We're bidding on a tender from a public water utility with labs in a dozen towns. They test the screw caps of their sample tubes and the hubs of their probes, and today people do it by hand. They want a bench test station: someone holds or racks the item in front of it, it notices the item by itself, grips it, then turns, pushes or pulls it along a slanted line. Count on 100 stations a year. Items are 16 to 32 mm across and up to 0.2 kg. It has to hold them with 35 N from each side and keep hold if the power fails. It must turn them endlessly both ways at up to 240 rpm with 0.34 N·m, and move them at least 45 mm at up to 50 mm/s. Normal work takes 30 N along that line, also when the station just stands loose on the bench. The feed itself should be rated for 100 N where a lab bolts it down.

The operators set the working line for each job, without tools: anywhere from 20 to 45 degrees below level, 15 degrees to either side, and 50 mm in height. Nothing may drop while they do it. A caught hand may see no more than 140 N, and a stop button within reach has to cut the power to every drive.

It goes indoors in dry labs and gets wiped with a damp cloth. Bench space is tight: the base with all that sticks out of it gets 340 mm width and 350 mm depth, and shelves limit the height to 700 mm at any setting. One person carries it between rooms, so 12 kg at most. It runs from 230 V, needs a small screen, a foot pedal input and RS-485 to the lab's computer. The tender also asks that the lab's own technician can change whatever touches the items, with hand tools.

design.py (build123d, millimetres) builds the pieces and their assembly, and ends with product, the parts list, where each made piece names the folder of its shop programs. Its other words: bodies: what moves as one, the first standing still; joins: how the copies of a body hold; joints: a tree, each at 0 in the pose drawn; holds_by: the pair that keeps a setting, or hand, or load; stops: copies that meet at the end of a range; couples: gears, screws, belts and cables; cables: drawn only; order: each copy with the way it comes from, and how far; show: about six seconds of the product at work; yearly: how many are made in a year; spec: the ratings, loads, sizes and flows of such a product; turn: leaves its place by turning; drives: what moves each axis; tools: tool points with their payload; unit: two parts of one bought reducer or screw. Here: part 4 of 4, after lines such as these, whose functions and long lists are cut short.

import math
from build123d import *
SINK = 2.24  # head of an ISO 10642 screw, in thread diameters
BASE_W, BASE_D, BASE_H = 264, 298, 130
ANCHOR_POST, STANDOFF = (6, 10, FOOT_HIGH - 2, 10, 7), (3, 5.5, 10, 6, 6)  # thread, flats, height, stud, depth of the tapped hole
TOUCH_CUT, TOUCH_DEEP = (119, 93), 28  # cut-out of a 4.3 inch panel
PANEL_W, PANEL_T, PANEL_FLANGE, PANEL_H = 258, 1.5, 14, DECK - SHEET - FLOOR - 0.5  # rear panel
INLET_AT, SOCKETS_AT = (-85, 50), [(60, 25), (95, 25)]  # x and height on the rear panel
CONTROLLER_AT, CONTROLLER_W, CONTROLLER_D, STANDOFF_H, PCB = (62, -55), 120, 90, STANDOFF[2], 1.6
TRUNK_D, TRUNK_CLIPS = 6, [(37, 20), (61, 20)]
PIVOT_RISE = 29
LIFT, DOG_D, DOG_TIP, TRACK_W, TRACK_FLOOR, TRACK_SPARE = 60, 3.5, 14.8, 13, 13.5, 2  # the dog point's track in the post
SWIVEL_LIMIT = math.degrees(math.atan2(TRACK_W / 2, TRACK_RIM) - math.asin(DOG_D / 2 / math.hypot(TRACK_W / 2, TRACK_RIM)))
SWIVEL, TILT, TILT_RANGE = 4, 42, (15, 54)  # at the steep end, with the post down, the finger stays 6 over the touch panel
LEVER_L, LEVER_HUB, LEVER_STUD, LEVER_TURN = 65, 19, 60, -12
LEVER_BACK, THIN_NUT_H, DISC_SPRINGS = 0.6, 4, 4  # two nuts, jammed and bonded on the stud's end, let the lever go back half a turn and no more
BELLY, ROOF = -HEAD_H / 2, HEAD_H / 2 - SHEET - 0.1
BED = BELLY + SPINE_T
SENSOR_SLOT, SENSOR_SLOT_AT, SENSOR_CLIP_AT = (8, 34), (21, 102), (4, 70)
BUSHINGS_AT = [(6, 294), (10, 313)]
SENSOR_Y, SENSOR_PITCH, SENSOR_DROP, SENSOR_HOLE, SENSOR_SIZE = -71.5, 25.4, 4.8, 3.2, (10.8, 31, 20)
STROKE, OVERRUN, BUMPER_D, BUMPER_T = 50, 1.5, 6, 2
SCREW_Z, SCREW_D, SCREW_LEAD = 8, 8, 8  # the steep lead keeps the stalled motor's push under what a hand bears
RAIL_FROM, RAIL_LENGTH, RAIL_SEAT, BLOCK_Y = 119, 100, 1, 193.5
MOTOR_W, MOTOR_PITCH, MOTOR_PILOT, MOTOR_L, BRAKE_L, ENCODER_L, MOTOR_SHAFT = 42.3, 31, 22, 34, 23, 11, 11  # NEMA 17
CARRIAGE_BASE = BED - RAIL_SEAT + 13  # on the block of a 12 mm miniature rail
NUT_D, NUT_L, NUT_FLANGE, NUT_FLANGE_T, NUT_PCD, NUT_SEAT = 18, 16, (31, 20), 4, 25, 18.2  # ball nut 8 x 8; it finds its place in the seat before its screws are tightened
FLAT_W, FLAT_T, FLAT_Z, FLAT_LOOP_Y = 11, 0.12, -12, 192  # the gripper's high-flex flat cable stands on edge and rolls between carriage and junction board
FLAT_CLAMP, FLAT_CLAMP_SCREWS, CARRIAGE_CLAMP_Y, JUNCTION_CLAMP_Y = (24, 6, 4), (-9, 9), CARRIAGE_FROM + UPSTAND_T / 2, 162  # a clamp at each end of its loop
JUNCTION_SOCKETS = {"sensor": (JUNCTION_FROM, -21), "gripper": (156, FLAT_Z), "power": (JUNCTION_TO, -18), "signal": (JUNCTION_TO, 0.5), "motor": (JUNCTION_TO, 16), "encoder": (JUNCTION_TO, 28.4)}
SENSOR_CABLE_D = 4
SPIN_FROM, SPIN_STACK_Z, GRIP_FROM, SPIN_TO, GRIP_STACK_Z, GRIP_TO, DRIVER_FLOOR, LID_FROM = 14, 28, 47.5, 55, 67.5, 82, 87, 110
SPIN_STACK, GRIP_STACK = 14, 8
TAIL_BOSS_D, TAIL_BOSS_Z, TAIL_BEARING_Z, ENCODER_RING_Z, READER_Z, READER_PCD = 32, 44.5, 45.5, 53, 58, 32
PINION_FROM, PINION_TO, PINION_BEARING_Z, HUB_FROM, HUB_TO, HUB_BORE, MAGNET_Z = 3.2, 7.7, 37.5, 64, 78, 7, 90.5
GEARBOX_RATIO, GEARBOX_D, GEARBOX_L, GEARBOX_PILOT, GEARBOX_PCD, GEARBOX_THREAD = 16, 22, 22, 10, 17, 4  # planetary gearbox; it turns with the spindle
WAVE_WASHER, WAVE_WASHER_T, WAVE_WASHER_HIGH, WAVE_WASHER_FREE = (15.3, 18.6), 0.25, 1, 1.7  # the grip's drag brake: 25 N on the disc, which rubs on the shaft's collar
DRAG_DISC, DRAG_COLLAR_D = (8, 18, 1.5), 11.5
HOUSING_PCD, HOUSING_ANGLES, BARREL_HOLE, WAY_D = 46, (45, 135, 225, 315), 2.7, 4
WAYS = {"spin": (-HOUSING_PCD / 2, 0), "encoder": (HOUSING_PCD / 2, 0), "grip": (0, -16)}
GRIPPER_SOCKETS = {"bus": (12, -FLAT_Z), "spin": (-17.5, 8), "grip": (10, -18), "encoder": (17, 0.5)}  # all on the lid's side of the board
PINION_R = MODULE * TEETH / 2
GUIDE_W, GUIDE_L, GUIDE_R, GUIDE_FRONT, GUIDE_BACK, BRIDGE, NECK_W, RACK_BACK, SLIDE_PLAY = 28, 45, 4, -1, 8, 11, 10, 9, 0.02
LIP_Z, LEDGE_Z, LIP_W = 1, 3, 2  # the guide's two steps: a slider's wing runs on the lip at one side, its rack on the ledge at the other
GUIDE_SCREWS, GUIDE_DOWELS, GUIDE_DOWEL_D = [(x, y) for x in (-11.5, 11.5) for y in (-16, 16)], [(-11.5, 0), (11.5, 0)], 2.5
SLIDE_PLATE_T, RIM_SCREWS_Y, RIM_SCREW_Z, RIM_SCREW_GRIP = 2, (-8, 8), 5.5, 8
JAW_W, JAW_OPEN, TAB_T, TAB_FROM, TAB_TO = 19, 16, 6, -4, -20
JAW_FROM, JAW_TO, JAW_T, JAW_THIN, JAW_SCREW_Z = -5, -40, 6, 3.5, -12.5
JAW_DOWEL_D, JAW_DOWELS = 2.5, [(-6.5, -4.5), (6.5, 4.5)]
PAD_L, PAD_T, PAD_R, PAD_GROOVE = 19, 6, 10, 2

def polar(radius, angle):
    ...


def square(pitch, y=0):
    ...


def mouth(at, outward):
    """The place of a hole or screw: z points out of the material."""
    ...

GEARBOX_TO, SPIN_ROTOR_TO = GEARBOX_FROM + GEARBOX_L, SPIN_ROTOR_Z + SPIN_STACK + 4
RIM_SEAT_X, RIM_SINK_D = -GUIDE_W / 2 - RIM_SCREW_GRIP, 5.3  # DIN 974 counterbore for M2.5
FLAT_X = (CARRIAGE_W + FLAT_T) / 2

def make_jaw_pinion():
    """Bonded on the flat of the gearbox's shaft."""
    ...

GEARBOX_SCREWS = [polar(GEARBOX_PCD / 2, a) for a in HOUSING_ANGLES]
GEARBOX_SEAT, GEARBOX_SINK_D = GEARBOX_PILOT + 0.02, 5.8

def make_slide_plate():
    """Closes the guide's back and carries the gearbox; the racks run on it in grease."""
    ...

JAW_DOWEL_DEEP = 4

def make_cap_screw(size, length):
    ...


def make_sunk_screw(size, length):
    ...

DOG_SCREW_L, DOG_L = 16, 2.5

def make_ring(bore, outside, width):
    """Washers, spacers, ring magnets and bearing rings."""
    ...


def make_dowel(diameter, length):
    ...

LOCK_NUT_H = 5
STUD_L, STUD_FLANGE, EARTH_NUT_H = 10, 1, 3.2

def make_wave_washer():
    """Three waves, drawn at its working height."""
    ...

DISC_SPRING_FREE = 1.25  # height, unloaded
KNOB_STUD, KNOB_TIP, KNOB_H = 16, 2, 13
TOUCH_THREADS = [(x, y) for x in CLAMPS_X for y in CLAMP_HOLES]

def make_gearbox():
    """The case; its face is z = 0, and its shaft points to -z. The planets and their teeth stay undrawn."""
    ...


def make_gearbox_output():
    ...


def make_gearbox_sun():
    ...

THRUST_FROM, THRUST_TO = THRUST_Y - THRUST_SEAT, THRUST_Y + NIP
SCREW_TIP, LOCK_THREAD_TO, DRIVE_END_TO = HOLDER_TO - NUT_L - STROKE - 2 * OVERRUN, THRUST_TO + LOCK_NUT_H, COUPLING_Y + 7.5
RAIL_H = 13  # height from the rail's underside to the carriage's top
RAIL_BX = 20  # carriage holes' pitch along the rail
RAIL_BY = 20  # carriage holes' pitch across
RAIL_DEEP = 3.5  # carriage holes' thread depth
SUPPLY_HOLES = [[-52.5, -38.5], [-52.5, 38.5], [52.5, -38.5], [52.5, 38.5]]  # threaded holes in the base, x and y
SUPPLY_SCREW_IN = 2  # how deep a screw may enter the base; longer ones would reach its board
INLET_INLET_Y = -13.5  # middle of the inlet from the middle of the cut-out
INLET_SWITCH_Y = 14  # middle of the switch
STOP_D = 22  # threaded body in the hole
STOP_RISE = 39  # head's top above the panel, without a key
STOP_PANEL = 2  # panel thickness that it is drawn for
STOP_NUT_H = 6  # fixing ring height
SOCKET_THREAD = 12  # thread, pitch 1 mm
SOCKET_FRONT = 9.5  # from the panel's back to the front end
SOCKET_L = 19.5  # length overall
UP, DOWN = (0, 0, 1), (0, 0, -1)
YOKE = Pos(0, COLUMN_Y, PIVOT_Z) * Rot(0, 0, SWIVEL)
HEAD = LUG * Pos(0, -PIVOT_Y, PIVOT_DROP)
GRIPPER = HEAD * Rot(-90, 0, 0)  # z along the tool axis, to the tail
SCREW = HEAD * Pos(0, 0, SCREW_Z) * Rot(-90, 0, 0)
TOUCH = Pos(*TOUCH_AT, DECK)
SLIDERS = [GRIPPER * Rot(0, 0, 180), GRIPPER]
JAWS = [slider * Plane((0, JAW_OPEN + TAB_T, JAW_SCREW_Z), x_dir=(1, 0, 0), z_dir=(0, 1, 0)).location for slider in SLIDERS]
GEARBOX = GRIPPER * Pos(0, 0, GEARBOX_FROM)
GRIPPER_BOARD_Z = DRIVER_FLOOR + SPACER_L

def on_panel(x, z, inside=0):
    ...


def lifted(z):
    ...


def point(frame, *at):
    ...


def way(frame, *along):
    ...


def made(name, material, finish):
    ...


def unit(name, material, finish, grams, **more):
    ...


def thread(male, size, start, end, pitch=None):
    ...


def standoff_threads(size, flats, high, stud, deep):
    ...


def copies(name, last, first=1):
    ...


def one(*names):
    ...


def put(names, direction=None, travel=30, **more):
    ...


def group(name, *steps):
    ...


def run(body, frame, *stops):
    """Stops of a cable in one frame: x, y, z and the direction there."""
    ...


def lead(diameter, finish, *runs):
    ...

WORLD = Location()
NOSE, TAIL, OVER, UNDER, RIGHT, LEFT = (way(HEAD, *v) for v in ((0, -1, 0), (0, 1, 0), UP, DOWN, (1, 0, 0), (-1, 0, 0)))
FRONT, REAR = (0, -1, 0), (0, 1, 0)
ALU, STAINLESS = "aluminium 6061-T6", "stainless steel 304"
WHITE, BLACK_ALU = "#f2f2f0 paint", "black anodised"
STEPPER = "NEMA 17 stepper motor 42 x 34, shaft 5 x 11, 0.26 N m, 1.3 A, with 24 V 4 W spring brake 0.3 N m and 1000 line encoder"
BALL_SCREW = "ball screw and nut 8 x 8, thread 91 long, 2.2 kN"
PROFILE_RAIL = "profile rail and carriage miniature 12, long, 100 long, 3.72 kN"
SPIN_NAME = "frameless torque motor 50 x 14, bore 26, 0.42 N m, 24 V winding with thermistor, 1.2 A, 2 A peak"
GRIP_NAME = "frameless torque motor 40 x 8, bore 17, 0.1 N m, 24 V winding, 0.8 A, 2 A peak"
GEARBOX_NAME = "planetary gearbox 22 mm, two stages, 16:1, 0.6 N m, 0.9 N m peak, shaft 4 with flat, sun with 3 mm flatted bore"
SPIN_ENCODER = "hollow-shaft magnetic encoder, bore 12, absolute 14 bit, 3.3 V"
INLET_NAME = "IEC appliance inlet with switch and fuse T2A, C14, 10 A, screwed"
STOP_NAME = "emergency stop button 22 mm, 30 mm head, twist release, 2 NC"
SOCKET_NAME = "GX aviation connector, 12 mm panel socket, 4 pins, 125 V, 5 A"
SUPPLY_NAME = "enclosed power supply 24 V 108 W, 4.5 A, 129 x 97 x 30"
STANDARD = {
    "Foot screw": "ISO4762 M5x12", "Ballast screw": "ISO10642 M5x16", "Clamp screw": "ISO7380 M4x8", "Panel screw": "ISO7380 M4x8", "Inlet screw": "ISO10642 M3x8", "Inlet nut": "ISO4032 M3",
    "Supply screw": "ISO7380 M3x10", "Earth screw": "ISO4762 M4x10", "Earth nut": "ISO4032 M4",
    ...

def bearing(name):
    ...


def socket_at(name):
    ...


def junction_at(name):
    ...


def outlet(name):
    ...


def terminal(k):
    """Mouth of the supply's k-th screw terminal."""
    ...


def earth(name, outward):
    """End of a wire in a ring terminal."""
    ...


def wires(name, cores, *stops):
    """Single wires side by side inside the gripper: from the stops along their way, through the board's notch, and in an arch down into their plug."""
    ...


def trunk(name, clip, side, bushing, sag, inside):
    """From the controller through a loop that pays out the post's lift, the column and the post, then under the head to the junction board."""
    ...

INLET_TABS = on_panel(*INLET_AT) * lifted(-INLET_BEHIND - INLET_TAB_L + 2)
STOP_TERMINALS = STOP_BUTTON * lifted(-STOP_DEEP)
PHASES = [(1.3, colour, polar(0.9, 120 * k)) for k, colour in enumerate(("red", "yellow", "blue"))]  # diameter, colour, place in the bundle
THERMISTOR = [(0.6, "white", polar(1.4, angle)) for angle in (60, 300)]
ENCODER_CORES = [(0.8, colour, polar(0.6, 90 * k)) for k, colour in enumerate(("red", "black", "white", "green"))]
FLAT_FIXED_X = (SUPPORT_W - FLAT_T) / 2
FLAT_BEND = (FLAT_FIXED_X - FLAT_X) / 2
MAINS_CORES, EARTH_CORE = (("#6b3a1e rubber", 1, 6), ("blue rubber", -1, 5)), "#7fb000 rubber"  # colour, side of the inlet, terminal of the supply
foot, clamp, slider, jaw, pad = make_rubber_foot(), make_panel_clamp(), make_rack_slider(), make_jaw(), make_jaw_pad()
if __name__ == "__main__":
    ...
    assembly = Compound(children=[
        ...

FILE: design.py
        GRIPPER * make_slide_plate(),  # Slide plate-1
        *[GEARBOX * Pos(x, y) * make_cap_screw(2.5, 6) for x, y in GUIDE_SCREWS],  # Guide screw
        *[GRIPPER * mouth((RIM_SEAT_X, y, RIM_SCREW_Z), (-1, 0, 0)) * make_cap_screw(2.5, 12) for y in RIM_SCREWS_Y],  # Rim screw
        GEARBOX * make_gearbox(),  # Gearbox-1
        GEARBOX * make_gearbox_output(),  # Gearbox output-1
        GEARBOX * make_gearbox_sun(),  # Gearbox sun-1
        *[GRIPPER * mouth((x, y, GUIDE_BACK + (GEARBOX_SINK_D - SINK * 2.5) / 2), DOWN) * make_sunk_screw(2.5, 5) for x, y in GEARBOX_SCREWS],  # Gearbox screw
        GRIPPER * make_jaw_pinion(),  # Jaw pinion-1
        GRIPPER * lifted(GEARBOX_TO) * make_wave_washer(),  # Wave washer-1
        GRIPPER * lifted(GEARBOX_TO + WAVE_WASHER_HIGH) * make_ring(*DRAG_DISC),  # Drag disc-1
        *[place * slider for place in SLIDERS],  # Rack slider
        *[place * jaw for place in JAWS],  # Jaw
        *[place * lifted(JAW_T) * make_sunk_screw(5, 12) for place in JAWS],  # Jaw screw
        *[place * Pos(x, -z, JAW_DOWEL_DEEP - 8.7) * make_dowel(JAW_DOWEL_D, 8) for place in JAWS for x, z in JAW_DOWELS],  # Jaw dowel
        *[place * Pos(0, JAW_SCREW_Z - JAW_TO - PAD_L / 2 - 0.5, 0) * Rot(0, 180, 0) * pad for place in JAWS],  # Jaw pad
    ])


product = {
    "name": "Bench station with a rotary gripper on a feed slide",
    "yearly": 100,
    "pieces": {
        **made("Base plate", ALU, "aluminium"), **made("Ballast plate", "mild steel S235", "zinc steel"), **made("Hood", "steel DC01", WHITE), **made("Rear panel", "steel DC01", WHITE), **made("Panel clamp", "steel DC01", "zinc steel"),
        **made("Controller board", "FR4", "green"), **made("Junction board", "FR4", "green"), **made("Gripper board", "FR4", "green"),
        **made("Column", STAINLESS, "stainless steel"), **made("Column foot", STAINLESS, "stainless steel"), **made("Spring seat", ALU, "aluminium"), **made("Foot ring", ALU, BLACK_ALU),
        **made("Collar", ALU, "aluminium"), **made("Yoke", ALU, "aluminium"), **made("Pressure sleeve", "free-cutting steel 11SMnPb30", "blackened steel"),
        **made("Tilt lug", ALU, "aluminium"), **made("Spine", ALU, "aluminium"), **made("Front support", ALU, "aluminium"), **made("Bearing block", ALU, "aluminium"),
        **made("Bearing retainer", STAINLESS, "stainless steel"), **made("Motor plate", ALU, "aluminium"), **made("Carriage", ALU, "aluminium"), **made("Flag", STAINLESS, "stainless steel"),
        **made("Nose ring", "acetal (POM)", "black plastic"), **made("Tail plate", ALU, WHITE), **made("Hatch", "acetal (POM)", "black plastic"),
        **made("Head cover", "aluminium 5052-H32", WHITE), **made("Finger", STAINLESS, "stainless steel"), **made("Nut strip", STAINLESS, "stainless steel"),
        **made("Gripper lid", ALU, BLACK_ALU), **made("Driver housing", ALU, BLACK_ALU), **made("Grip housing", ALU, BLACK_ALU), **made("Spin housing", ALU, BLACK_ALU),
        **made("Spindle", ALU, BLACK_ALU), **made("Pinion shaft", "alloy steel 42CrMo4", "steel"), **made("Rotor hub", ALU, "aluminium"), **made("Magnet cup", ALU, "aluminium"),
        **made("Jaw guide", "stainless steel 420", "stainless steel"), **made("Rack slider", "alloy steel 42CrMo4", "nickel"), **made("Jaw", ALU, "aluminium"), **made("Jaw pad", "rubber NBR", "black rubber"),
        **made("Jaw pinion", "alloy steel 42CrMo4", "steel"), **made("Slide plate", "stainless spring steel 301", "stainless steel"), **made("Pressure plate", STAINLESS, "stainless steel"),
        **made("Flat clamp", ALU, "aluminium"), **made("Flat pad", "rubber NBR", "black rubber"),
        **{name: {"bought": size} for name, size in STANDARD.items()},
        "Hood screw": {"bought": "ISO7380 M3x8", "finish": "blackened steel"},
        "Cover screw": {"bought": "ISO7380 M2.5x6", "finish": "blackened steel"},
        "Sensor screw": {"bought": "ISO7380 M3x14", "finish": "blackened steel"},
        "Jaw screw": {"bought": "ISO10642 M5x12", "finish": "stainless steel"},
        "Dog screw": unit("set screw with dog point ISO 4028 M5 x 16, 45H", "alloy steel", "zinc steel", 2, threads=[thread(True, 5, (0, 0, 0), (0, 0, DOG_L - DOG_SCREW_L))]),
        "Rubber foot": unit("rubber foot 25 x 12 with moulded-in washer, screw hole M5", "rubber", "black rubber", 6),
        "Strain relief": unit("strain relief bushing, hole 12 x 10.8, round cord 6", "pa6", "black plastic", 1.56),
        "Panel gasket": unit("foam gasket 3 mm of the touch panel, EPDM", "foam", "black rubber", 0.7),
        "Earth stud": unit("weld stud M4 x 10, ISO 13918 PT, steel 4.8, copper plated", "mild steel S235", "copper", 0.88, threads=[thread(True, 4, (0, 0, 2), (0, 0, STUD_L))]),
        "Stop pin": unit("hardened pull dowel ISO 8735 6 x 16", "bearing steel", "ground steel", 2.9),
        "Post spring": unit("compression spring, wire 1.6, outside 32, free length 300, 15 working coils, 0.158 N/mm", "spring steel", "bright steel", 26, flexible=True),
        "Disc spring": unit(f"disc spring A 16 to DIN 2093, 16 x 8.2 x 0.9, free height {DISC_SPRING_FREE}, 1010 N", "spring steel", "blackened steel", 1.05),
        "Lock nut": unit("ball screw lock nut M6 x 0.75 with collar, 10 across flats, 5 high", "steel C45", "blackened steel", 2.1, threads=[thread(False, 6, (0, 0, 0), (0, 0, LOCK_NUT_H), 0.75)]),
        "Wave washer": unit(f"wave spring washer for bearing 626, 18.6 x 15.3 x 0.25, free height {WAVE_WASHER_FREE}, 25 N", "spring steel", "bright steel", 0.17, flexible=True),
        "Drag disc": unit("dry-running polymer thrust washer 8 x 18 x 1.5, friction 0.15", "PA6 with glass fibre", "grey plastic", 0.45),
        "Gearbox": unit(GEARBOX_NAME, "steel", "steel", 40, threads=[thread(False, 2.5, (x, y, 0), (x, y, GEARBOX_THREAD)) for x, y in GEARBOX_SCREWS]),
        "Gearbox output": unit(GEARBOX_NAME, "hardened steel", "ground steel", 7),
        "Gearbox sun": unit(GEARBOX_NAME, "hardened steel", "steel", 1.3),
        "Toothed washer": unit("toothed lock washer DIN 6798 A 4.3", "spring steel", "zinc steel", 0.13),
        "Trunk clip": unit("nylon P-clip for 6 mm cable", "PA6", "black plastic", 0.5),
        "Small clip": unit("nylon P-clip for 4 mm cable", "PA6", "black plastic", 0.2),
        "Standoff": unit("hexagon standoff M3 x 10, stud 6", "brass", "brass", 2, threads=standoff_threads(*STANDOFF)),
        "Anchor post": unit("hexagon standoff M6 x 10, stud 10", "steel", "zinc steel", 7.5, threads=standoff_threads(*ANCHOR_POST)),
        "Board spacer": unit("spacer sleeve 2.7 x 4.5 x 8", "brass", "brass", 0.7),
        "Earth terminal": unit("crimp ring terminal M4, 1.5 mm2", "copper", "tin", 0.8),
        "Friction washer": unit("friction washer 8.4 x 28 x 1, moulded brake lining, friction 0.4", "phenolic laminate", "#3a2a20 plastic", 0.8),
        "Spindle shim": unit("precision shim 17 x 20 x 0.3", "spring steel", "steel", 0.2),
        "Shaft shim": unit("precision shim 6 x 8 x 0.3", "spring steel", "steel", 0.05),
        "Small circlip": unit("shaft circlip DIN 471 6 x 0.7, groove 5.7 x 0.8", "spring steel", "blackened steel", 0.15, flexible=True),
        "Spindle circlip": unit("shaft circlip DIN 471 17 x 1, groove 16.2 x 1.1", "spring steel", "blackened steel", 0.8, flexible=True),
        "Clamping lever": unit("adjustable clamping lever M8 x 60, lever 65 mm", "zinc", "black paint", 95, threads=[thread(True, 8, (0, 0, 0), (0, 0, -LEVER_STUD))]),
        "Wing knob": unit("wing knob M6 x 16 with brass tip, 27 across", "steel stud in PA6", "black plastic", 8, threads=[thread(True, 6, (0, 0, 0), (0, 0, KNOB_TIP - KNOB_STUD))]),
        "Touch panel": unit("touch panel 4.3 inch, 24 V 4 W, RS-485, with brass inserts M4", "ABS", "black plastic", 250, threads=[thread(False, 4, (x, y, -TOUCH_DEEP), (x, y, 8 - TOUCH_DEEP)) for x, y in TOUCH_THREADS]),
        "Work sensor": unit("diffuse photoelectric sensor 24 V 0.5 W, NPN, holes 25.4", "PBT", "black plastic", 12),
        "Mains inlet": unit(INLET_NAME, "pa6", "black plastic", 28),
        "Mains rocker": unit(INLET_NAME, "pc", "red plastic", 1.5),
        "Stop button body": unit(STOP_NAME, "pa6", "black plastic", 14, threads=[thread(True, STOP_D, (0, 0, -13), (0, 0, -0.5), 1.5)]),
        "Stop button head": unit(STOP_NAME, "pa6", "red plastic", 9),
        "Stop button nut": unit(STOP_NAME, "pa6", "grey plastic", 4, threads=[thread(False, STOP_D, (0, 0, -STOP_PANEL - STOP_NUT_H), (0, 0, -STOP_PANEL), 1.5)]),
        "Stop button contacts": unit(STOP_NAME, "pa6", "grey plastic", 28),
        "Socket shell": unit(SOCKET_NAME, "zinc alloy", "nickel", 5.2, threads=[thread(True, SOCKET_THREAD, (0, 0, 0), (0, 0, SOCKET_FRONT), 1)]),
        "Socket insert": unit(SOCKET_NAME, "phenolic", "black plastic", 0.6),
        "Socket pins": unit(SOCKET_NAME, "brass", "brass", 0.4),
        "Socket nut": unit(SOCKET_NAME, "brass", "nickel", 1, threads=[thread(False, SOCKET_THREAD, (0, 0, 2), (0, 0, 4), 1)]),
        "Power supply": unit(SUPPLY_NAME, "aluminium", "aluminium", 340, threads=[thread(False, 3, (x, y, 0), (x, y, SUPPLY_SCREW_IN)) for x, y in SUPPLY_HOLES]),
        "Terminal cover": unit(SUPPLY_NAME, "pc", "clear", 2),
        "Rail": unit(PROFILE_RAIL, "bearing steel", "ground steel", 65),
        "Rail block": unit(PROFILE_RAIL, "bearing steel", "ground steel", 54, threads=[thread(False, 3, (a * RAIL_BX / 2, b * RAIL_BY / 2, RAIL_H), (a * RAIL_BX / 2, b * RAIL_BY / 2, RAIL_H - RAIL_DEEP)) for a in (-1, 1) for b in (-1, 1)]),
        "Ball screw": unit(BALL_SCREW, "bearing steel", "bright steel", 38, threads=[thread(True, SCREW_D, (0, 0, SCREW_TIP), (0, 0, THRUST_FROM), SCREW_LEAD), thread(True, 6, (0, 0, THRUST_TO - 1), (0, 0, LOCK_THREAD_TO), 0.75)]),
        "Ball nut": unit(BALL_SCREW, "bearing steel", "grey steel", 38, threads=[thread(False, SCREW_D, (0, 0, -NUT_L), (0, 0, NUT_FLANGE_T), SCREW_LEAD)]),
        "Thrust bearing inner": unit("angular contact ball bearing 706 C, 6 x 17 x 6", "bearing steel", "steel", 2),
        "Thrust bearing outer": unit("angular contact ball bearing 706 C, 6 x 17 x 6", "bearing steel", "steel", 4),
        "Spindle bearing inner": unit("ball bearing 6806 2RS, 30 x 42 x 7", "bearing steel", "steel", 9),
        "Spindle bearing outer": unit("ball bearing 6806 2RS, 30 x 42 x 7", "bearing steel", "steel", 16),
        "Coupling": unit("bellows coupling 16 x 17 with clamp hubs, bores 4 and 5, 0.5 N m", "aluminium", "aluminium", 7),
        "Feed motor": unit(STEPPER, "laminated steel", "black paint", 380, threads=[thread(False, 3, (x, y, 0), (x, y, -4.5)) for x, y in square(MOTOR_PITCH)]),
        "Feed motor shaft": unit(STEPPER, "stainless steel 303", "ground steel", 11),
        "Spin stator": unit(SPIN_NAME, "laminated silicon steel", "copper", 113),
        "Spin rotor": unit(SPIN_NAME, "steel ring with neodymium magnets", "nickel", 48.8),
        "Grip stator": unit(GRIP_NAME, "laminated silicon steel", "copper", 60),
        "Grip rotor": unit(GRIP_NAME, "steel ring with neodymium magnets", "nickel", 22.4),
        "Spin encoder ring": unit(SPIN_ENCODER, "neodymium", "nickel", 5),
        "Spin encoder reader": unit(SPIN_ENCODER, "FR4", "green plastic", 3.5),
        "Grip encoder magnet": unit("disc magnet 6 x 2.5, magnetised across, neodymium", "neodymium", "nickel", 0.53),
    },
    "bodies": {
        "base": one("Base plate"),
        "yoke": one("Yoke", "Pressure plate", "Pressure sleeve", "Clamping lever", "Lever thin nut", "Lever nut", "Stop pin") + copies("Disc spring", DISC_SPRINGS) + copies("Drag ring", 2),
        "head": one("Tilt lug", "Spine", "Rail", "Front support", "Bearing block", "Motor plate", "Bearing retainer", "Feed motor", "Junction board",
                    "Nose ring", "Tail plate", "Hatch", "Head cover", "Finger", "Nut strip", "Work sensor", "Small clip", "Small clip screw") + ["Flat clamp-2", "Flat pad-2"] + copies("Flat clamp screw", 4, 3)
        + [copy for name, count in (("Lug screw", 4), ("Rail screw", 4), ("Support screw", 2), ("Frame screw", 4), ("Frame dowel", 4), ("Bumper", 2), ("Thrust bearing outer", 2),
                                    ("Retainer screw", 4), ("Motor screw", 4), ("Junction screw", 3), ("Nose screw", 2), ("Tail screw", 2), ("Hatch screw", 4), ("Strain relief", 2),
                                    ("Cover screw", 6), ("Finger screw", 3), ("Sensor screw", 2), ("Friction washer", 2), ("Flat clamp nut", 2)) for copy in copies(name, count)],
        "screw": one("Ball screw", "Lock nut", "Coupling", "Feed motor shaft") + copies("Thrust bearing inner", 2),
        "carriage": one("Carriage", "Rail block", "Ball nut", "Flag", "Flat clamp", "Flat pad", "Gripper lid", "Driver housing", "Grip housing", "Spin housing", "Gripper board",
                        "Spin stator", "Grip stator", "Spindle bearing outer", "Tail bearing outer", "Shaft bearing outer", "Spin encoder reader")
        + [copy for name, count in (("Ball nut screw", 4), ("Carriage screw", 4), ("Flag screw", 2), ("Lid screw", 4), ("Mount screw", 4), ("Barrel screw", 4), ("Housing screw", 4), ("Board spacer", 3),
                                    ("Gripper board screw", 3), ("Reader screw", 2), ("Flat clamp screw", 2)) for copy in copies(name, count)],
        "spindle": one("Spindle", "Spin rotor", "Spindle bearing inner", "Tail bearing inner", "Spindle shim", "Spindle circlip", "Spin encoder ring", "Pinion bearing outer", "Jaw guide",
                       "Slide plate", "Gearbox", "Wave washer", "Drag disc")
        + [copy for name, count in (("Guide screw", 4), ("Guide dowel", 2), ("Gearbox screw", 4), ("Rim screw", 2)) for copy in copies(name, count)],
        "grip rotor": one("Pinion shaft", "Gearbox sun", "Rotor hub", "Grip rotor", "Pinion bearing inner", "Shaft bearing inner", "Shaft shim", "Small circlip", "Magnet cup", "Grip encoder magnet"),
        "pinion": one("Jaw pinion", "Gearbox output"),
        "upper jaw": one("Rack slider", "Jaw", "Jaw screw", "Jaw pad") + copies("Jaw dowel", 2),
        "lower jaw": ["Rack slider-2", "Jaw-2", "Jaw screw-2", "Jaw pad-2"] + copies("Jaw dowel", 4, 3),
    },
    "joins": [
        ["Column-1", "Column foot-1", "weld"], ["Earth stud-1", "Rear panel-1", "weld"], ["Earth stud-2", "Hood-1", "weld"], ["Nut strip-1", "Finger-1", "weld"],
        *[[nut, "Rear panel-1", "press"] for nut in copies("Clinch nut", 2)], *[[bushing, "Hatch-1", "snap"] for bushing in copies("Strain relief", 2)],
        ["Stop pin-1", "Yoke-1", "press"], ["Spring seat-1", "Base plate-1", "glue"], ["Post spring-1", "Spring seat-1", "press"],
        *[[dowel, "Spine-1", "press"] for dowel in copies("Frame dowel", 4)],
        *[[f"Jaw dowel-{k}", f"Rack slider-{(k + 1) // 2}", "press"] for k in range(1, 5)],
        ["Bumper-1", "Front support-1", "glue"], ["Bumper-2", "Bearing block-1", "glue"], *[[lining, "Tilt lug-1", "glue"] for lining in copies("Friction washer", 2)],
        *[[dowel, "Jaw guide-1", "press"] for dowel in copies("Guide dowel", 2)], ["Jaw pinion-1", "Gearbox output-1", "glue"],
        ["Coupling-1", "Ball screw-1", "clamp"], ["Coupling-1", "Feed motor shaft-1", "clamp"],
        ["Spin stator-1", "Spin housing-1", "glue"], ["Grip stator-1", "Grip housing-1", "glue"], ["Spin rotor-1", "Spindle-1", "glue"], ["Grip rotor-1", "Rotor hub-1", "glue"],
        ["Spin encoder ring-1", "Spindle-1", "glue"], ["Rotor hub-1", "Pinion shaft-1", "glue"], ["Magnet cup-1", "Pinion shaft-1", "glue"], ["Grip encoder magnet-1", "Magnet cup-1", "glue"],
        ["Spindle bearing inner-1", "Spindle-1", "press"], ["Pinion bearing outer-1", "Spindle-1", "press"], ["Pinion bearing inner-1", "Pinion shaft-1", "press"],
        *[[f"Socket insert-{k}", f"Socket shell-{k}", "crimp"] for k in (1, 2)],
        ["Jaw pad-1", "Jaw-1", "glue"], ["Jaw pad-2", "Jaw-2", "glue"], *[[f"Flat pad-{k}", f"Flat clamp-{k}", "glue"] for k in (1, 2)],
        # High-strength thread locker on the lever's two stop nuts, which are then jammed against each other with 12 N m
        *[[nut, "Clamping lever-1", "glue"] for nut in one("Lever thin nut", "Lever nut")],
        # Medium thread locker: on the dog screw, whose point stays clear of the track's floor, on the supply's screws, which take 0.3 N m only, and on all that turns.
        # The head's remaining screws get it too
        ["Dog screw-1", "Collar-1", "glue"], ["Lock nut-1", "Ball screw-1", "glue"], *[[screw, "Power supply-1", "glue"] for screw in copies("Supply screw", 4)],
        *[[screw, "Gearbox-1", "glue"] for screw in copies("Gearbox screw", 4)],
        *[[screw, "Jaw guide-1", "glue"] for screw in copies("Guide screw", 4) + copies("Rim screw", 2)], *[[f"Jaw screw-{k}", f"Rack slider-{k}", "glue"] for k in (1, 2)],
    ],
    # Wing knob and clamping lever have no joints of their own; a hand frees them and carries the head while it sets post and tilt
    # Tilt: 100 N on the lever gives 3.6 kN, 6.4 MPa on each lining, which holds 28 N m; weight and rated feed ask 10 N m, a stalled feed 11.
    # With the lever open, the disc springs' drag of 6 N m still carries the head's 2.5
    "joints": [
        {"name": "post", "type": "turn-slide", "on": "base", "moves": "yoke", "at": point(YOKE, 0, 0, -PIVOT_RISE), "axis": list(UP),
         "range": {"slide": [0, LIFT], "turn": [round(-SWIVEL_LIMIT - SWIVEL, 1), round(SWIVEL_LIMIT - SWIVEL, 1)]}, "holds_by": ["Wing knob-1", "Yoke-1"]},
        {"name": "tilt", "type": "hinge", "on": "yoke", "moves": "head", "at": point(YOKE, 0, 0, 0), "axis": RIGHT, "range": [angle - TILT for angle in TILT_RANGE],
         "holds_by": ["Friction washer-1", "Yoke-1"]},
        {"name": "feed", "type": "slide", "on": "head", "moves": "carriage", "at": point(HEAD, 0, BLOCK_Y, CARRIAGE_BASE), "axis": NOSE, "range": [-OVERRUN, STROKE + OVERRUN]},
        {"name": "feed screw", "type": "hinge", "on": "head", "moves": "screw", "at": point(SCREW, 0, 0, THRUST_FROM), "axis": NOSE},
        {"name": "spin", "type": "hinge", "on": "carriage", "moves": "spindle", "at": point(GRIPPER, 0, 0, SPIN_FROM), "axis": NOSE},
        {"name": "grip", "type": "slide", "on": "spindle", "moves": "upper jaw", "at": point(SLIDERS[0], 0, JAW_OPEN, LEDGE_Z), "axis": UNDER, "range": [-0.5, JAW_OPEN - BRIDGE / 2]},
        {"name": "pinion", "type": "hinge", "on": "spindle", "moves": "pinion", "at": point(GEARBOX, 0, 0, 0), "axis": NOSE},
        {"name": "grip rotor", "type": "hinge", "on": "spindle", "moves": "grip rotor", "at": point(GRIPPER, 0, 0, PINION_BEARING_Z), "axis": NOSE},
        {"name": "second jaw", "type": "slide", "on": "spindle", "moves": "lower jaw", "at": point(SLIDERS[1], 0, JAW_OPEN, LEDGE_Z), "axis": OVER, "range": [-0.5, JAW_OPEN - BRIDGE / 2]},
    ],

    "stops": [
        {"joint": "post.slide", "at": 0, "between": ["Yoke-1", "Collar-1"]}, {"joint": "post.slide", "at": LIFT, "between": ["Yoke-1", "Dog screw-1"]},
        *[{"joint": "post.turn", "at": round(side * SWIVEL_LIMIT - SWIVEL, 1), "between": ["Yoke-1", "Dog screw-1"]} for side in (-1, 1)],
        *[{"joint": "tilt", "at": angle - TILT, "between": ["Tilt lug-1", "Stop pin-1"]} for angle in TILT_RANGE],
        {"joint": "feed", "at": STROKE + OVERRUN, "between": ["Carriage-1", "Bumper-1"]}, {"joint": "feed", "at": -OVERRUN, "between": ["Carriage-1", "Bumper-2"]},
        {"joint": "grip", "at": -0.5, "between": ["Rack slider-1", "Spindle-1"]}, {"joint": "grip", "at": JAW_OPEN - BRIDGE / 2, "between": ["Rack slider-1", "Jaw guide-1"]},
    ],
    "couples": [
        {"follows": "feed screw", "drive": "feed", "ratio": -360 / SCREW_LEAD, "between": ["Ball screw-1", "Ball nut-1"], "unit": True},
        {"follows": "pinion", "drive": "grip", "ratio": math.degrees(1 / PINION_R), "between": ["Jaw pinion-1", "Rack slider-1"]},
        {"follows": "grip rotor", "drive": "pinion", "ratio": GEARBOX_RATIO, "between": ["Gearbox sun-1", "Gearbox output-1"], "unit": True},
        {"follows": "second jaw", "drive": "pinion", "ratio": math.radians(PINION_R), "between": ["Rack slider-2", "Jaw pinion-1"]},
    ],
    # Feed: the driver's shunts let no more than 0.79 A through, whatever the processor asks. That is 0.158 N m, and on a lead of 8 the motor stalls at 112 N;
    # with the slide's weight 123 N, under the 140 N that a hand bears. The brake holds a trapped hand with no more than that, and the tilt lever frees it.
    # The full force is for the station bolted down on its anchor posts. Standing free it lifts its front feet at 44 N along the tool axis at 42 degrees, and at 35 N raised and at 15.
    # The controller's tilt sensor then stops the feed at 0.2 degrees and draws it back; from there on the push is held to 15 N, 0.02 N m, which the encoder reads as the rotor's lag.
    # Grip: 0.46 A gives 0.058 N m; less the drag brake's 0.018, through 16:1 at 75% on two racks at 4.5 mm, that is 53 N, of which the guide's friction leaves 35 N a jaw. The 0.6 A limit gives 50 N.
    # At a friction of 0.7 the pads then pass 49 N and 0.39 N m on a 16 mm cap. The jaws push back on the rotor with 0.008 N m, so the drag brake keeps the grip without current.
    # Spin: the motor's 0.42 N m (0.7 at 2 A), less 0.02 for the bearings' seals and, when unscrewing, the grip motor's 0.058 (0.075).
    "drives": [
        {"joint": "feed", "by": ["Feed motor-1", "Feed motor shaft-1"], "rated": 100, "peak": 110, "speed": 50, "brake": True},
        {"joint": "spin", "by": ["Spin stator-1", "Spin rotor-1"], "rated": 0.34, "peak": 0.6, "speed": 1440},
        {"joint": "grip", "by": ["Grip stator-1", "Grip rotor-1"], "rated": 35, "peak": 50, "speed": 40, "with": "spin", "brake": True},
    ],
    "tools": [{"on": "Jaw guide-1", "at": point(HEAD, 0, JAW_TO + PAD_L / 2, 0), "payload_kg": 0.2}],
    # Rails and their loads:
    #   mains 230 V 0.6 A     inlet -> fuse T2A -> switch -> supply; earth -> its own screw in the base plate; from three more screws there -> supply, stud of the rear panel, stud of the hood
    #   24 V, 4.5 A           supply -> controller J1, 4 A fuse F1; 3.8 A with every drive at its peak. Fuses of 0.5 A: F2 signal trunk and work sensor, F3 touch panel (0.17 A, J7) and stop circuit
    #   24 V drive, 3.5 A     through the force-guided relays K1 and K2 in series and the soft start Q3; feeds the stepper driver and, by the 3 A fuse F4, the power trunk
    #   stop button           each of its two contacts (J4) breaks one relay's coil. The relays hold themselves; only a reset through both their break contacts brings them back
    #   3.3 V, 5 V            0.5 A converters: 3.3 V on the controller and on the gripper board, 5 V on the junction board (encoder, light barriers)
    #   feed motor 0.79 A     TMC2226 on the controller, its current capped by two shunts of 0.27 ohm -> power trunk (7 x 0.34 mm2, 3 A contacts) -> junction board J3
    #   feed brake 0.17 A     transistor Q2 on the controller -> power trunk -> junction board J3; it closes when a relay drops
    #   feed encoder, light barriers, work sensor      junction board J4, U1, U2, J5 -> signal trunk (9 x 0.14 mm2) -> processor inputs
    #   gripper 2.6 A peak    24 V drive and RS-485 from junction board J6 -> flat cable, ten 1 A cores, four to each pole -> gripper board J1
    #   spin and grip motor   2 A and 0.6 A peak, each from a DRV8313 with a shunt and a current limit, on J2 and J3; spin thermistor on J2, spin encoder on J4, grip encoder U4 on the board
    #   pedal, host computer  rear sockets -> controller J6 and J5
    #   RS-485, three lines   120 ohm at each end, and an SM712 TVS array behind each socket of controller and gripper board; two 330 ohm on the controller hold each idle line at 0.27 V
    #   tilt sensor           U7 on the controller, 3.3 V
    "cables": [
        trunk("power", TRUNK_CLIPS[0], -1, BUSHINGS_AT[0], 30, [(15, 282, -17, 0.6, -0.8, 0), (26.5, 261, -18, 0.1, -1, 0)]),
        trunk("signal", TRUNK_CLIPS[1], 1, BUSHINGS_AT[1], 32, [(20, 301, -16.5, 0.6, -0.75, 0.2), (27, 275, -5, 0, -1, 0.4)]),
        *[lead(3, "black rubber", run("head", HEAD, (*outlet(name), 0, -1, 0), (*junction_at(socket)[:2], junction_at(socket)[2] + shift, 0, -1, 0)))
          for name, socket, shift in (("motor", "motor", -2), ("brake", "motor", 4), ("encoder", "encoder", 0))],
        lead(SENSOR_CABLE_D, "black rubber", run("head", HEAD, (0, SENSOR_Y + SENSOR_SIZE[1] / 2, BELLY - 16, *REAR), (1, 35, BELLY - 10, 0, 1, 0.15), (*SENSOR_CLIP_AT, BELLY - 3, *REAR),
                                    (SENSOR_SLOT_AT[0] - 1, SENSOR_SLOT_AT[1] - 7, BELLY - 0.5, 0.3, 1, 0.4), (SENSOR_SLOT_AT[0] + 1, SENSOR_SLOT_AT[1] + 7, BED + 1, 0.15, 1, 0.65), (*junction_at("sensor"), *REAR))),
        lead(FLAT_T, "white plastic",  # its loop of 62 thicknesses' radius rolls half as far as the carriage goes
             run("carriage", HEAD, (GRIPPER_SOCKETS["bus"][0], GRIPPER_BOARD_Z + PCB + 4, FLAT_Z, *REAR), *[(FLAT_X, y, FLAT_Z, *REAR) for y in (LID_FROM + 2, CARRIAGE_CLAMP_Y + 3, FLAT_LOOP_Y)],
                 (FLAT_X + FLAT_BEND, FLAT_LOOP_Y + FLAT_BEND, FLAT_Z, 1, 0, 0)),
             run("head", HEAD, *[(FLAT_FIXED_X, y, FLAT_Z, *FRONT) for y in (FLAT_LOOP_Y, JUNCTION_CLAMP_Y + 3, JUNCTION_SOCKETS["gripper"][0])])),
        *wires("spin", PHASES + THERMISTOR, (*WAYS["spin"], SPIN_STACK_Z + SPIN_STACK + 3, *UP)),
        *wires("grip", PHASES, (*WAYS["grip"], GRIP_STACK_Z + GRIP_STACK + 3.6, *UP)),
        *wires("encoder", ENCODER_CORES, (15, 0, READER_Z + PCB + 1, 1, 0, 0), (19, 0, READER_Z + PCB + 1.5, 1, 0, 0.3), (*WAYS["encoder"], GRIP_STACK_Z, *UP)),
        *[lead(2.6, colour, run("base", INLET_TABS, (7 * side, INLET_INLET_Y - 2, 0, *DOWN), (7 * side, -2.5, -13, 0, 1, 0), (4 * side, INLET_SWITCH_Y - 3.5, 0, *UP))) for colour, side, _ in MAINS_CORES],
        *[lead(2.6, colour, run("base", INLET_TABS, (4 * side, INLET_SWITCH_Y + 3.5, 0, *DOWN), (4 * side, INLET_SWITCH_Y + 2, -25, 0, -0.2, -1)), run("base", WORLD, (*terminal(k), *FRONT))) for colour, side, k in MAINS_CORES],
        lead(2.6, EARTH_CORE, run("base", INLET_TABS, (0, INLET_INLET_Y + 2, 0, *DOWN)), run("base", WORLD, (-72, 98, 56, 1, -0.2, -0.6), (-62, 98, 39, 0, 0, -1)), earth("inlet", -1)),
        lead(2.6, EARTH_CORE, earth("supply", 1), run("base", WORLD, (*terminal(4), *FRONT))),
        lead(2.6, EARTH_CORE, earth("panel", 1), run("base", WORLD, (-121, 112, 42, 0, 0.7, 0.7)), earth("panel stud", -1)),
        lead(2.6, EARTH_CORE, earth("hood", 1), run("base", WORLD, (-122, 30, 54, 0, -0.8, 0.6), (-108, -10, 72, 0.3, -1, 0.3), (-90, -45, 102, 0, 0, 1), (-98, -15, 131, -0.1, 1, 0.2)), earth("hood stud", -1)),  # long enough to slide the hood 120 up the column
        *[lead(2.6, colour, run("base", WORLD, (*terminal(k), *REAR), (-22 - 2 * k, 17 + 4 * k, 42 + 2 * k, 1, 0, 0.1), (-13 + k, 7, 44 + 2 * k, 0, -1, 0), (-13 + k, -22, 44 + 2 * k, 0, -1, -0.2),
                                (socket_at("supply")[0] + 8, socket_at("supply")[1] + shift, socket_at("supply")[2] + 1.5, 1, 0, 0)))
          for colour, k, shift in (("red rubber", 0, -2.5), ("black rubber", 2, 2.5))],
        lead(4, "grey rubber", run("base", STOP_TERMINALS, (0, 0, 0, *DOWN)), run("base", WORLD, (-50, -58, 92, 1, 0.2, -0.4), (-36, -88, 76, -0.6, -1, -0.2), (-48, -128, 62, 0.5, -0.8, -0.4), (12, -134, 42, 1, 0, -0.1), (*socket_at("stop"), *REAR))),  # likewise
        *[lead(4, "grey rubber", run("base", on_panel(*at, PANEL_T), (0, 0, SOCKET_FRONT - SOCKET_L, *DOWN)), run("base", WORLD, (*socket_at(name), *FRONT))) for name, at in zip(("host", "pedal"), SOCKETS_AT)],
        lead(4, "grey rubber", run("base", TOUCH, (0, 0, -TOUCH_DEEP - 6, *DOWN)), run("base", WORLD, (45, -62, 80, -1, 0.2, -0.3), (-10, -95, 70, 0, -1, 0), (40, -132, 68, 1, 0, 0), (78, -128, 56, 0.6, 0.2, -0.8), (*socket_at("touch"), *REAR))),  # likewise
    ],
    # The cables have no steps, simplified, and the braided sleeve that keeps the trunks out of the post spring's coils isn't drawn. The trunks come with their plugs: they are plugged to the controller and led up the column before the hood goes on, and hood, ring, collar, spring and post
    # are threaded over them. Their upper plugs pass the hatch's holes endwise and go into the junction board on the hung head, before hatch and cover close it; there the head parts from the base.
    # For service the foot ring is loosened, and the hood slides up the column.
    "order": [
        put("Base plate-1"),
        put("Power supply-1", UP, 50), put("Terminal cover-1", UP), put(copies("Supply screw", 4), DOWN, 11),
        put(copies("Rubber foot", 4), DOWN, 15), put(copies("Foot screw", 4), DOWN, 20), put(copies("Anchor post", 4), DOWN, 15),
        put("Ballast plate-1", DOWN, 15), put(copies("Ballast screw", 4), DOWN, 20),
        put("Spring seat-1", UP),  # the column centres it while its adhesive sets
        group("column", put("Column foot-1"), put("Column-1", UP)),
        put("@column", UP, 90), put(copies("Column screw", 4), UP),
        put(copies("Standoff", 4), UP), put("Controller board-1", UP), put(copies("Controller screw", 4), UP),
        put(copies("Trunk clip", 2), UP), put(copies("Trunk clip screw", 2), UP),
        *[put(f"{name}-{k + skip}", UP) for k in range(1, 5) for name, skip in (("Toothed washer", 0), ("Earth terminal", 0), ("Toothed washer", 4), ("Earth screw", 0))],  # the inlet's first
        group("rear panel", put("Rear panel-1"), put("Earth stud-1", FRONT), put(copies("Clinch nut", 2), FRONT)),
        put("@rear panel", REAR), put(copies("Panel screw", 3), UP, 12),
        *[put(name, FRONT) for name in ("Earth nut-1", "Earth terminal-5", "Toothed washer-9", "Earth nut-3")],
        put(one("Mains inlet", "Mains rocker"), REAR, 45), put(copies("Inlet screw", 2), REAR), put(copies("Inlet nut", 2), FRONT, 10),
        *[put([f"Socket {part}-{k}" for part in ("shell", "insert", "pins")], FRONT, 15) for k in (1, 2)], put(copies("Socket nut", 2), REAR, 15),
        group("touch panel", put("Touch panel-1"), put("Panel gasket-1", DOWN, 45)),
        group("hood", put("Hood-1"), *[put(name, DOWN, 140) for name in ("Earth stud-2", "Earth nut-2", "Earth terminal-6", "Toothed washer-10", "Earth nut-4")],
              put("@touch panel", UP, 45), put(copies("Panel clamp", 2), DOWN, 140), put(copies("Clamp screw", 4), DOWN),
              put(one("Stop button body", "Stop button head"), (-1, 0, 0), 40), put("Stop button nut-1", (1, 0, 0), 40), put("Stop button contacts-1", (1, 0, 0), 30)),
        put("@hood", UP, 330), put(copies("Hood screw", 2), FRONT), put("Hood screw-3", (-1, 0, 0)), put("Hood screw-4", (1, 0, 0)), put(copies("Lip screw", 2), REAR),
        put("Foot ring-1", UP, 200), put("Ring screw-1", REAR),
        put("Collar-1", UP, 65), put("Post spring-1", UP, 235),
        group("post", put("Yoke-1"), put("Drag ring-2", DOWN, 20), put("Drag ring-1", DOWN, 15)),
        put("@post", UP, 130), put("Dog screw-1", FRONT), put("Wing knob-1", (1, 0, 0)),
        group("spin housing", put("Spin housing-1"), put("Spin stator-1", TAIL, 35)),
        group("hub", put("Rotor hub-1"), put("Grip rotor-1", TAIL, 20)),
        group("gearbox", put(one("Gearbox", "Gearbox output", "Gearbox sun")), put("Slide plate-1", NOSE), put(copies("Gearbox screw", 4), NOSE), put("Jaw pinion-1", NOSE)),
        group("guide", put("Jaw guide-1"), put(copies("Guide dowel", 2), TAIL, 10), put("Rack slider-1", OVER, 35), put("Rack slider-2", UNDER, 35),
              put(copies("Jaw dowel", 2), OVER, 10), put(copies("Jaw dowel", 4, 3), UNDER, 10), put("@gearbox", TAIL), put(copies("Guide screw", 4), TAIL)),
        group("gripper",
              put("Spindle-1"), put(bearing("Pinion"), NOSE, 45), put("Pinion shaft-1", NOSE, 100), put("Drag disc-1", NOSE, 40), put("Wave washer-1", NOSE, 40), put("@guide", NOSE, 40), put(copies("Rim screw", 2), LEFT),
              put(bearing("Spindle"), TAIL, 90), put("Spin rotor-1", TAIL, 80), put("@spin housing", TAIL, 90), put("Grip housing-1", TAIL, 60),
              *[put(f"Barrel screw-{k + 1}", way(GRIPPER, *polar(1, a), 0), 12) for k, a in enumerate(HOUSING_ANGLES)],
              put(bearing("Tail"), TAIL, 55), put("Spindle shim-1", TAIL, 50), put("Spindle circlip-1", TAIL, 50), put("Spin encoder ring-1", TAIL, 50), put("Spin encoder reader-1", TAIL, 45), put(copies("Reader screw", 2), TAIL, 45),
              put("Grip stator-1", TAIL, 40), put("@hub", TAIL, 40), put("Driver housing-1", TAIL, 25), put(copies("Housing screw", 4), TAIL, 45),
              put(bearing("Shaft"), TAIL, 35), *[put(name, TAIL) for name in ("Shaft shim-1", "Small circlip-1", "Magnet cup-1", "Grip encoder magnet-1")],
              put(copies("Board spacer", 3), TAIL), put("Gripper board-1", TAIL), put(copies("Gripper board screw", 3), TAIL, 35)),
        group("thrust", put("Bearing block-1"), put(bearing("Thrust"), TAIL), put(["Thrust bearing inner-2", "Thrust bearing outer-2"], TAIL), put("Bumper-2", NOSE, 10)),
        group("support", put("Front support-1"), put("Bumper-1", TAIL, 10)),
        *[group(f"flat clamp {k}", put(f"Flat clamp-{k}"), put(f"Flat pad-{k}", side, 10)) for k, side in ((1, LEFT), (2, RIGHT))],
        group("slide",
              put("Carriage-1"), put("Gripper lid-1", NOSE), put(copies("Lid screw", 4), NOSE),
              put("Flag-1", RIGHT), put(copies("Flag screw", 2), RIGHT)),
        group("motor", put("Motor plate-1"), put(one("Feed motor", "Feed motor shaft"), TAIL), put(copies("Motor screw", 4), NOSE)),
        group("junction", put("Junction board-1"), put("@flat clamp 2", LEFT), put(copies("Flat clamp screw", 4, 3), LEFT), put(copies("Flat clamp nut", 2), RIGHT)),
        group("lug", put("Tilt lug-1"), put("Friction washer-1", LEFT), put("Friction washer-2", RIGHT)),
        group("hatch", put("Hatch-1"), put(copies("Strain relief", 2), UNDER, 15)),
        group("finger", put("Finger-1"), put("Nut strip-1", LEFT), put("Work sensor-1", path=[[2 * c for c in UNDER], [30 * c for c in LEFT]]), put(copies("Sensor screw", 2), LEFT)),
        *[group(f"jaw {k}", put(f"Jaw-{k}"), put(f"Jaw pad-{k}", inward, 10)) for k, inward in ((1, UNDER), (2, OVER))],
        group("head",
              put("Spine-1"), put("Rail-1", OVER), put(copies("Rail screw", 4), OVER), put("Rail block-1", NOSE, 105), put("@slide", OVER, 60), put(copies("Carriage screw", 4), OVER, 60),
              put(one("Ball screw", "Ball nut"), TAIL, 120), put(copies("Ball nut screw", 4), TAIL), put("@thrust", TAIL, 35), put(copies("Frame dowel", 2), UNDER), put(copies("Frame screw", 2), UNDER),
              put("Lock nut-1", TAIL), put("Bearing retainer-1", TAIL), put(copies("Retainer screw", 4), TAIL), put("@support", OVER, 70), put(copies("Support screw", 2), UNDER),
              put("@gripper", NOSE, 115), put(copies("Mount screw", 4), NOSE),  # its flat cable is plugged in first, and goes ahead through the lid's slot
              put("@flat clamp 1", RIGHT), put(copies("Flat clamp screw", 2), RIGHT),
              put("Coupling-1", TAIL), put("@motor", TAIL, 90), put(copies("Frame dowel", 4, 3), UNDER), put(copies("Frame screw", 4, 3), UNDER),  # then the coupling is clamped, through the plate's slot
              put("@junction", RIGHT), put(copies("Junction screw", 3), RIGHT), put("Nose ring-1", NOSE, 40), put(copies("Nose screw", 2), NOSE),
              put("Tail plate-1", TAIL), put(copies("Tail screw", 2), TAIL), put("@lug", UNDER), put(copies("Lug screw", 4), UNDER),
              put("@jaw 1", OVER), put("Jaw screw-1", OVER), put("@jaw 2", UNDER), put("Jaw screw-2", UNDER), put("@finger", UNDER), put(copies("Finger screw", 3), UNDER, 35),
              put("Small clip-1", UNDER), put("Small clip screw-1", UNDER)),
        put("Pressure plate-1", UP, 45), put("@head", OVER, 60),
        put("Pressure sleeve-1", RIGHT), *[put(spring, RIGHT) for spring in copies("Disc spring", DISC_SPRINGS)], put("Clamping lever-1", RIGHT, 65), put("Lever thin nut-1", LEFT), put("Lever nut-1", LEFT), put("Stop pin-1", LEFT),
        put("@hatch", UNDER), put(copies("Hatch screw", 4), UNDER),
        put("Head cover-1", NOSE, 365), put(copies("Cover screw", 2), OVER), put(copies("Cover screw", 4, 3), LEFT), put(copies("Cover screw", 6, 5), RIGHT),
    ],
    "show": [
        {"move": {"post.slide": 40, "post.turn": -10}, "seconds": 0.8},
        {"move": {"tilt": 10}, "seconds": 0.6},
        {"move": {"feed": STROKE}, "seconds": 1},
        {"move": {"grip": 9}, "seconds": 0.5},
        {"move": {"spin": 720, "feed": 40}, "seconds": 1.5, "steady": True},
        {"move": {"feed": 0}, "seconds": 0.8},
        {"move": {"grip": 0}, "seconds": 0.4},
        {"move": {"tilt": 0, "post.slide": 0, "post.turn": 0}, "seconds": 0.9},
    ],
    "spec": {
        "grams": 11600,
        "size": [BASE_W + STOP_RISE, None, 556], "volts": 230, "watts": 108,
        "loads": [{"joint": "tilt", "newton_metres": 10}, {"on": "Jaw guide-1", "newtons": 30, "way": TAIL}],
    },
}
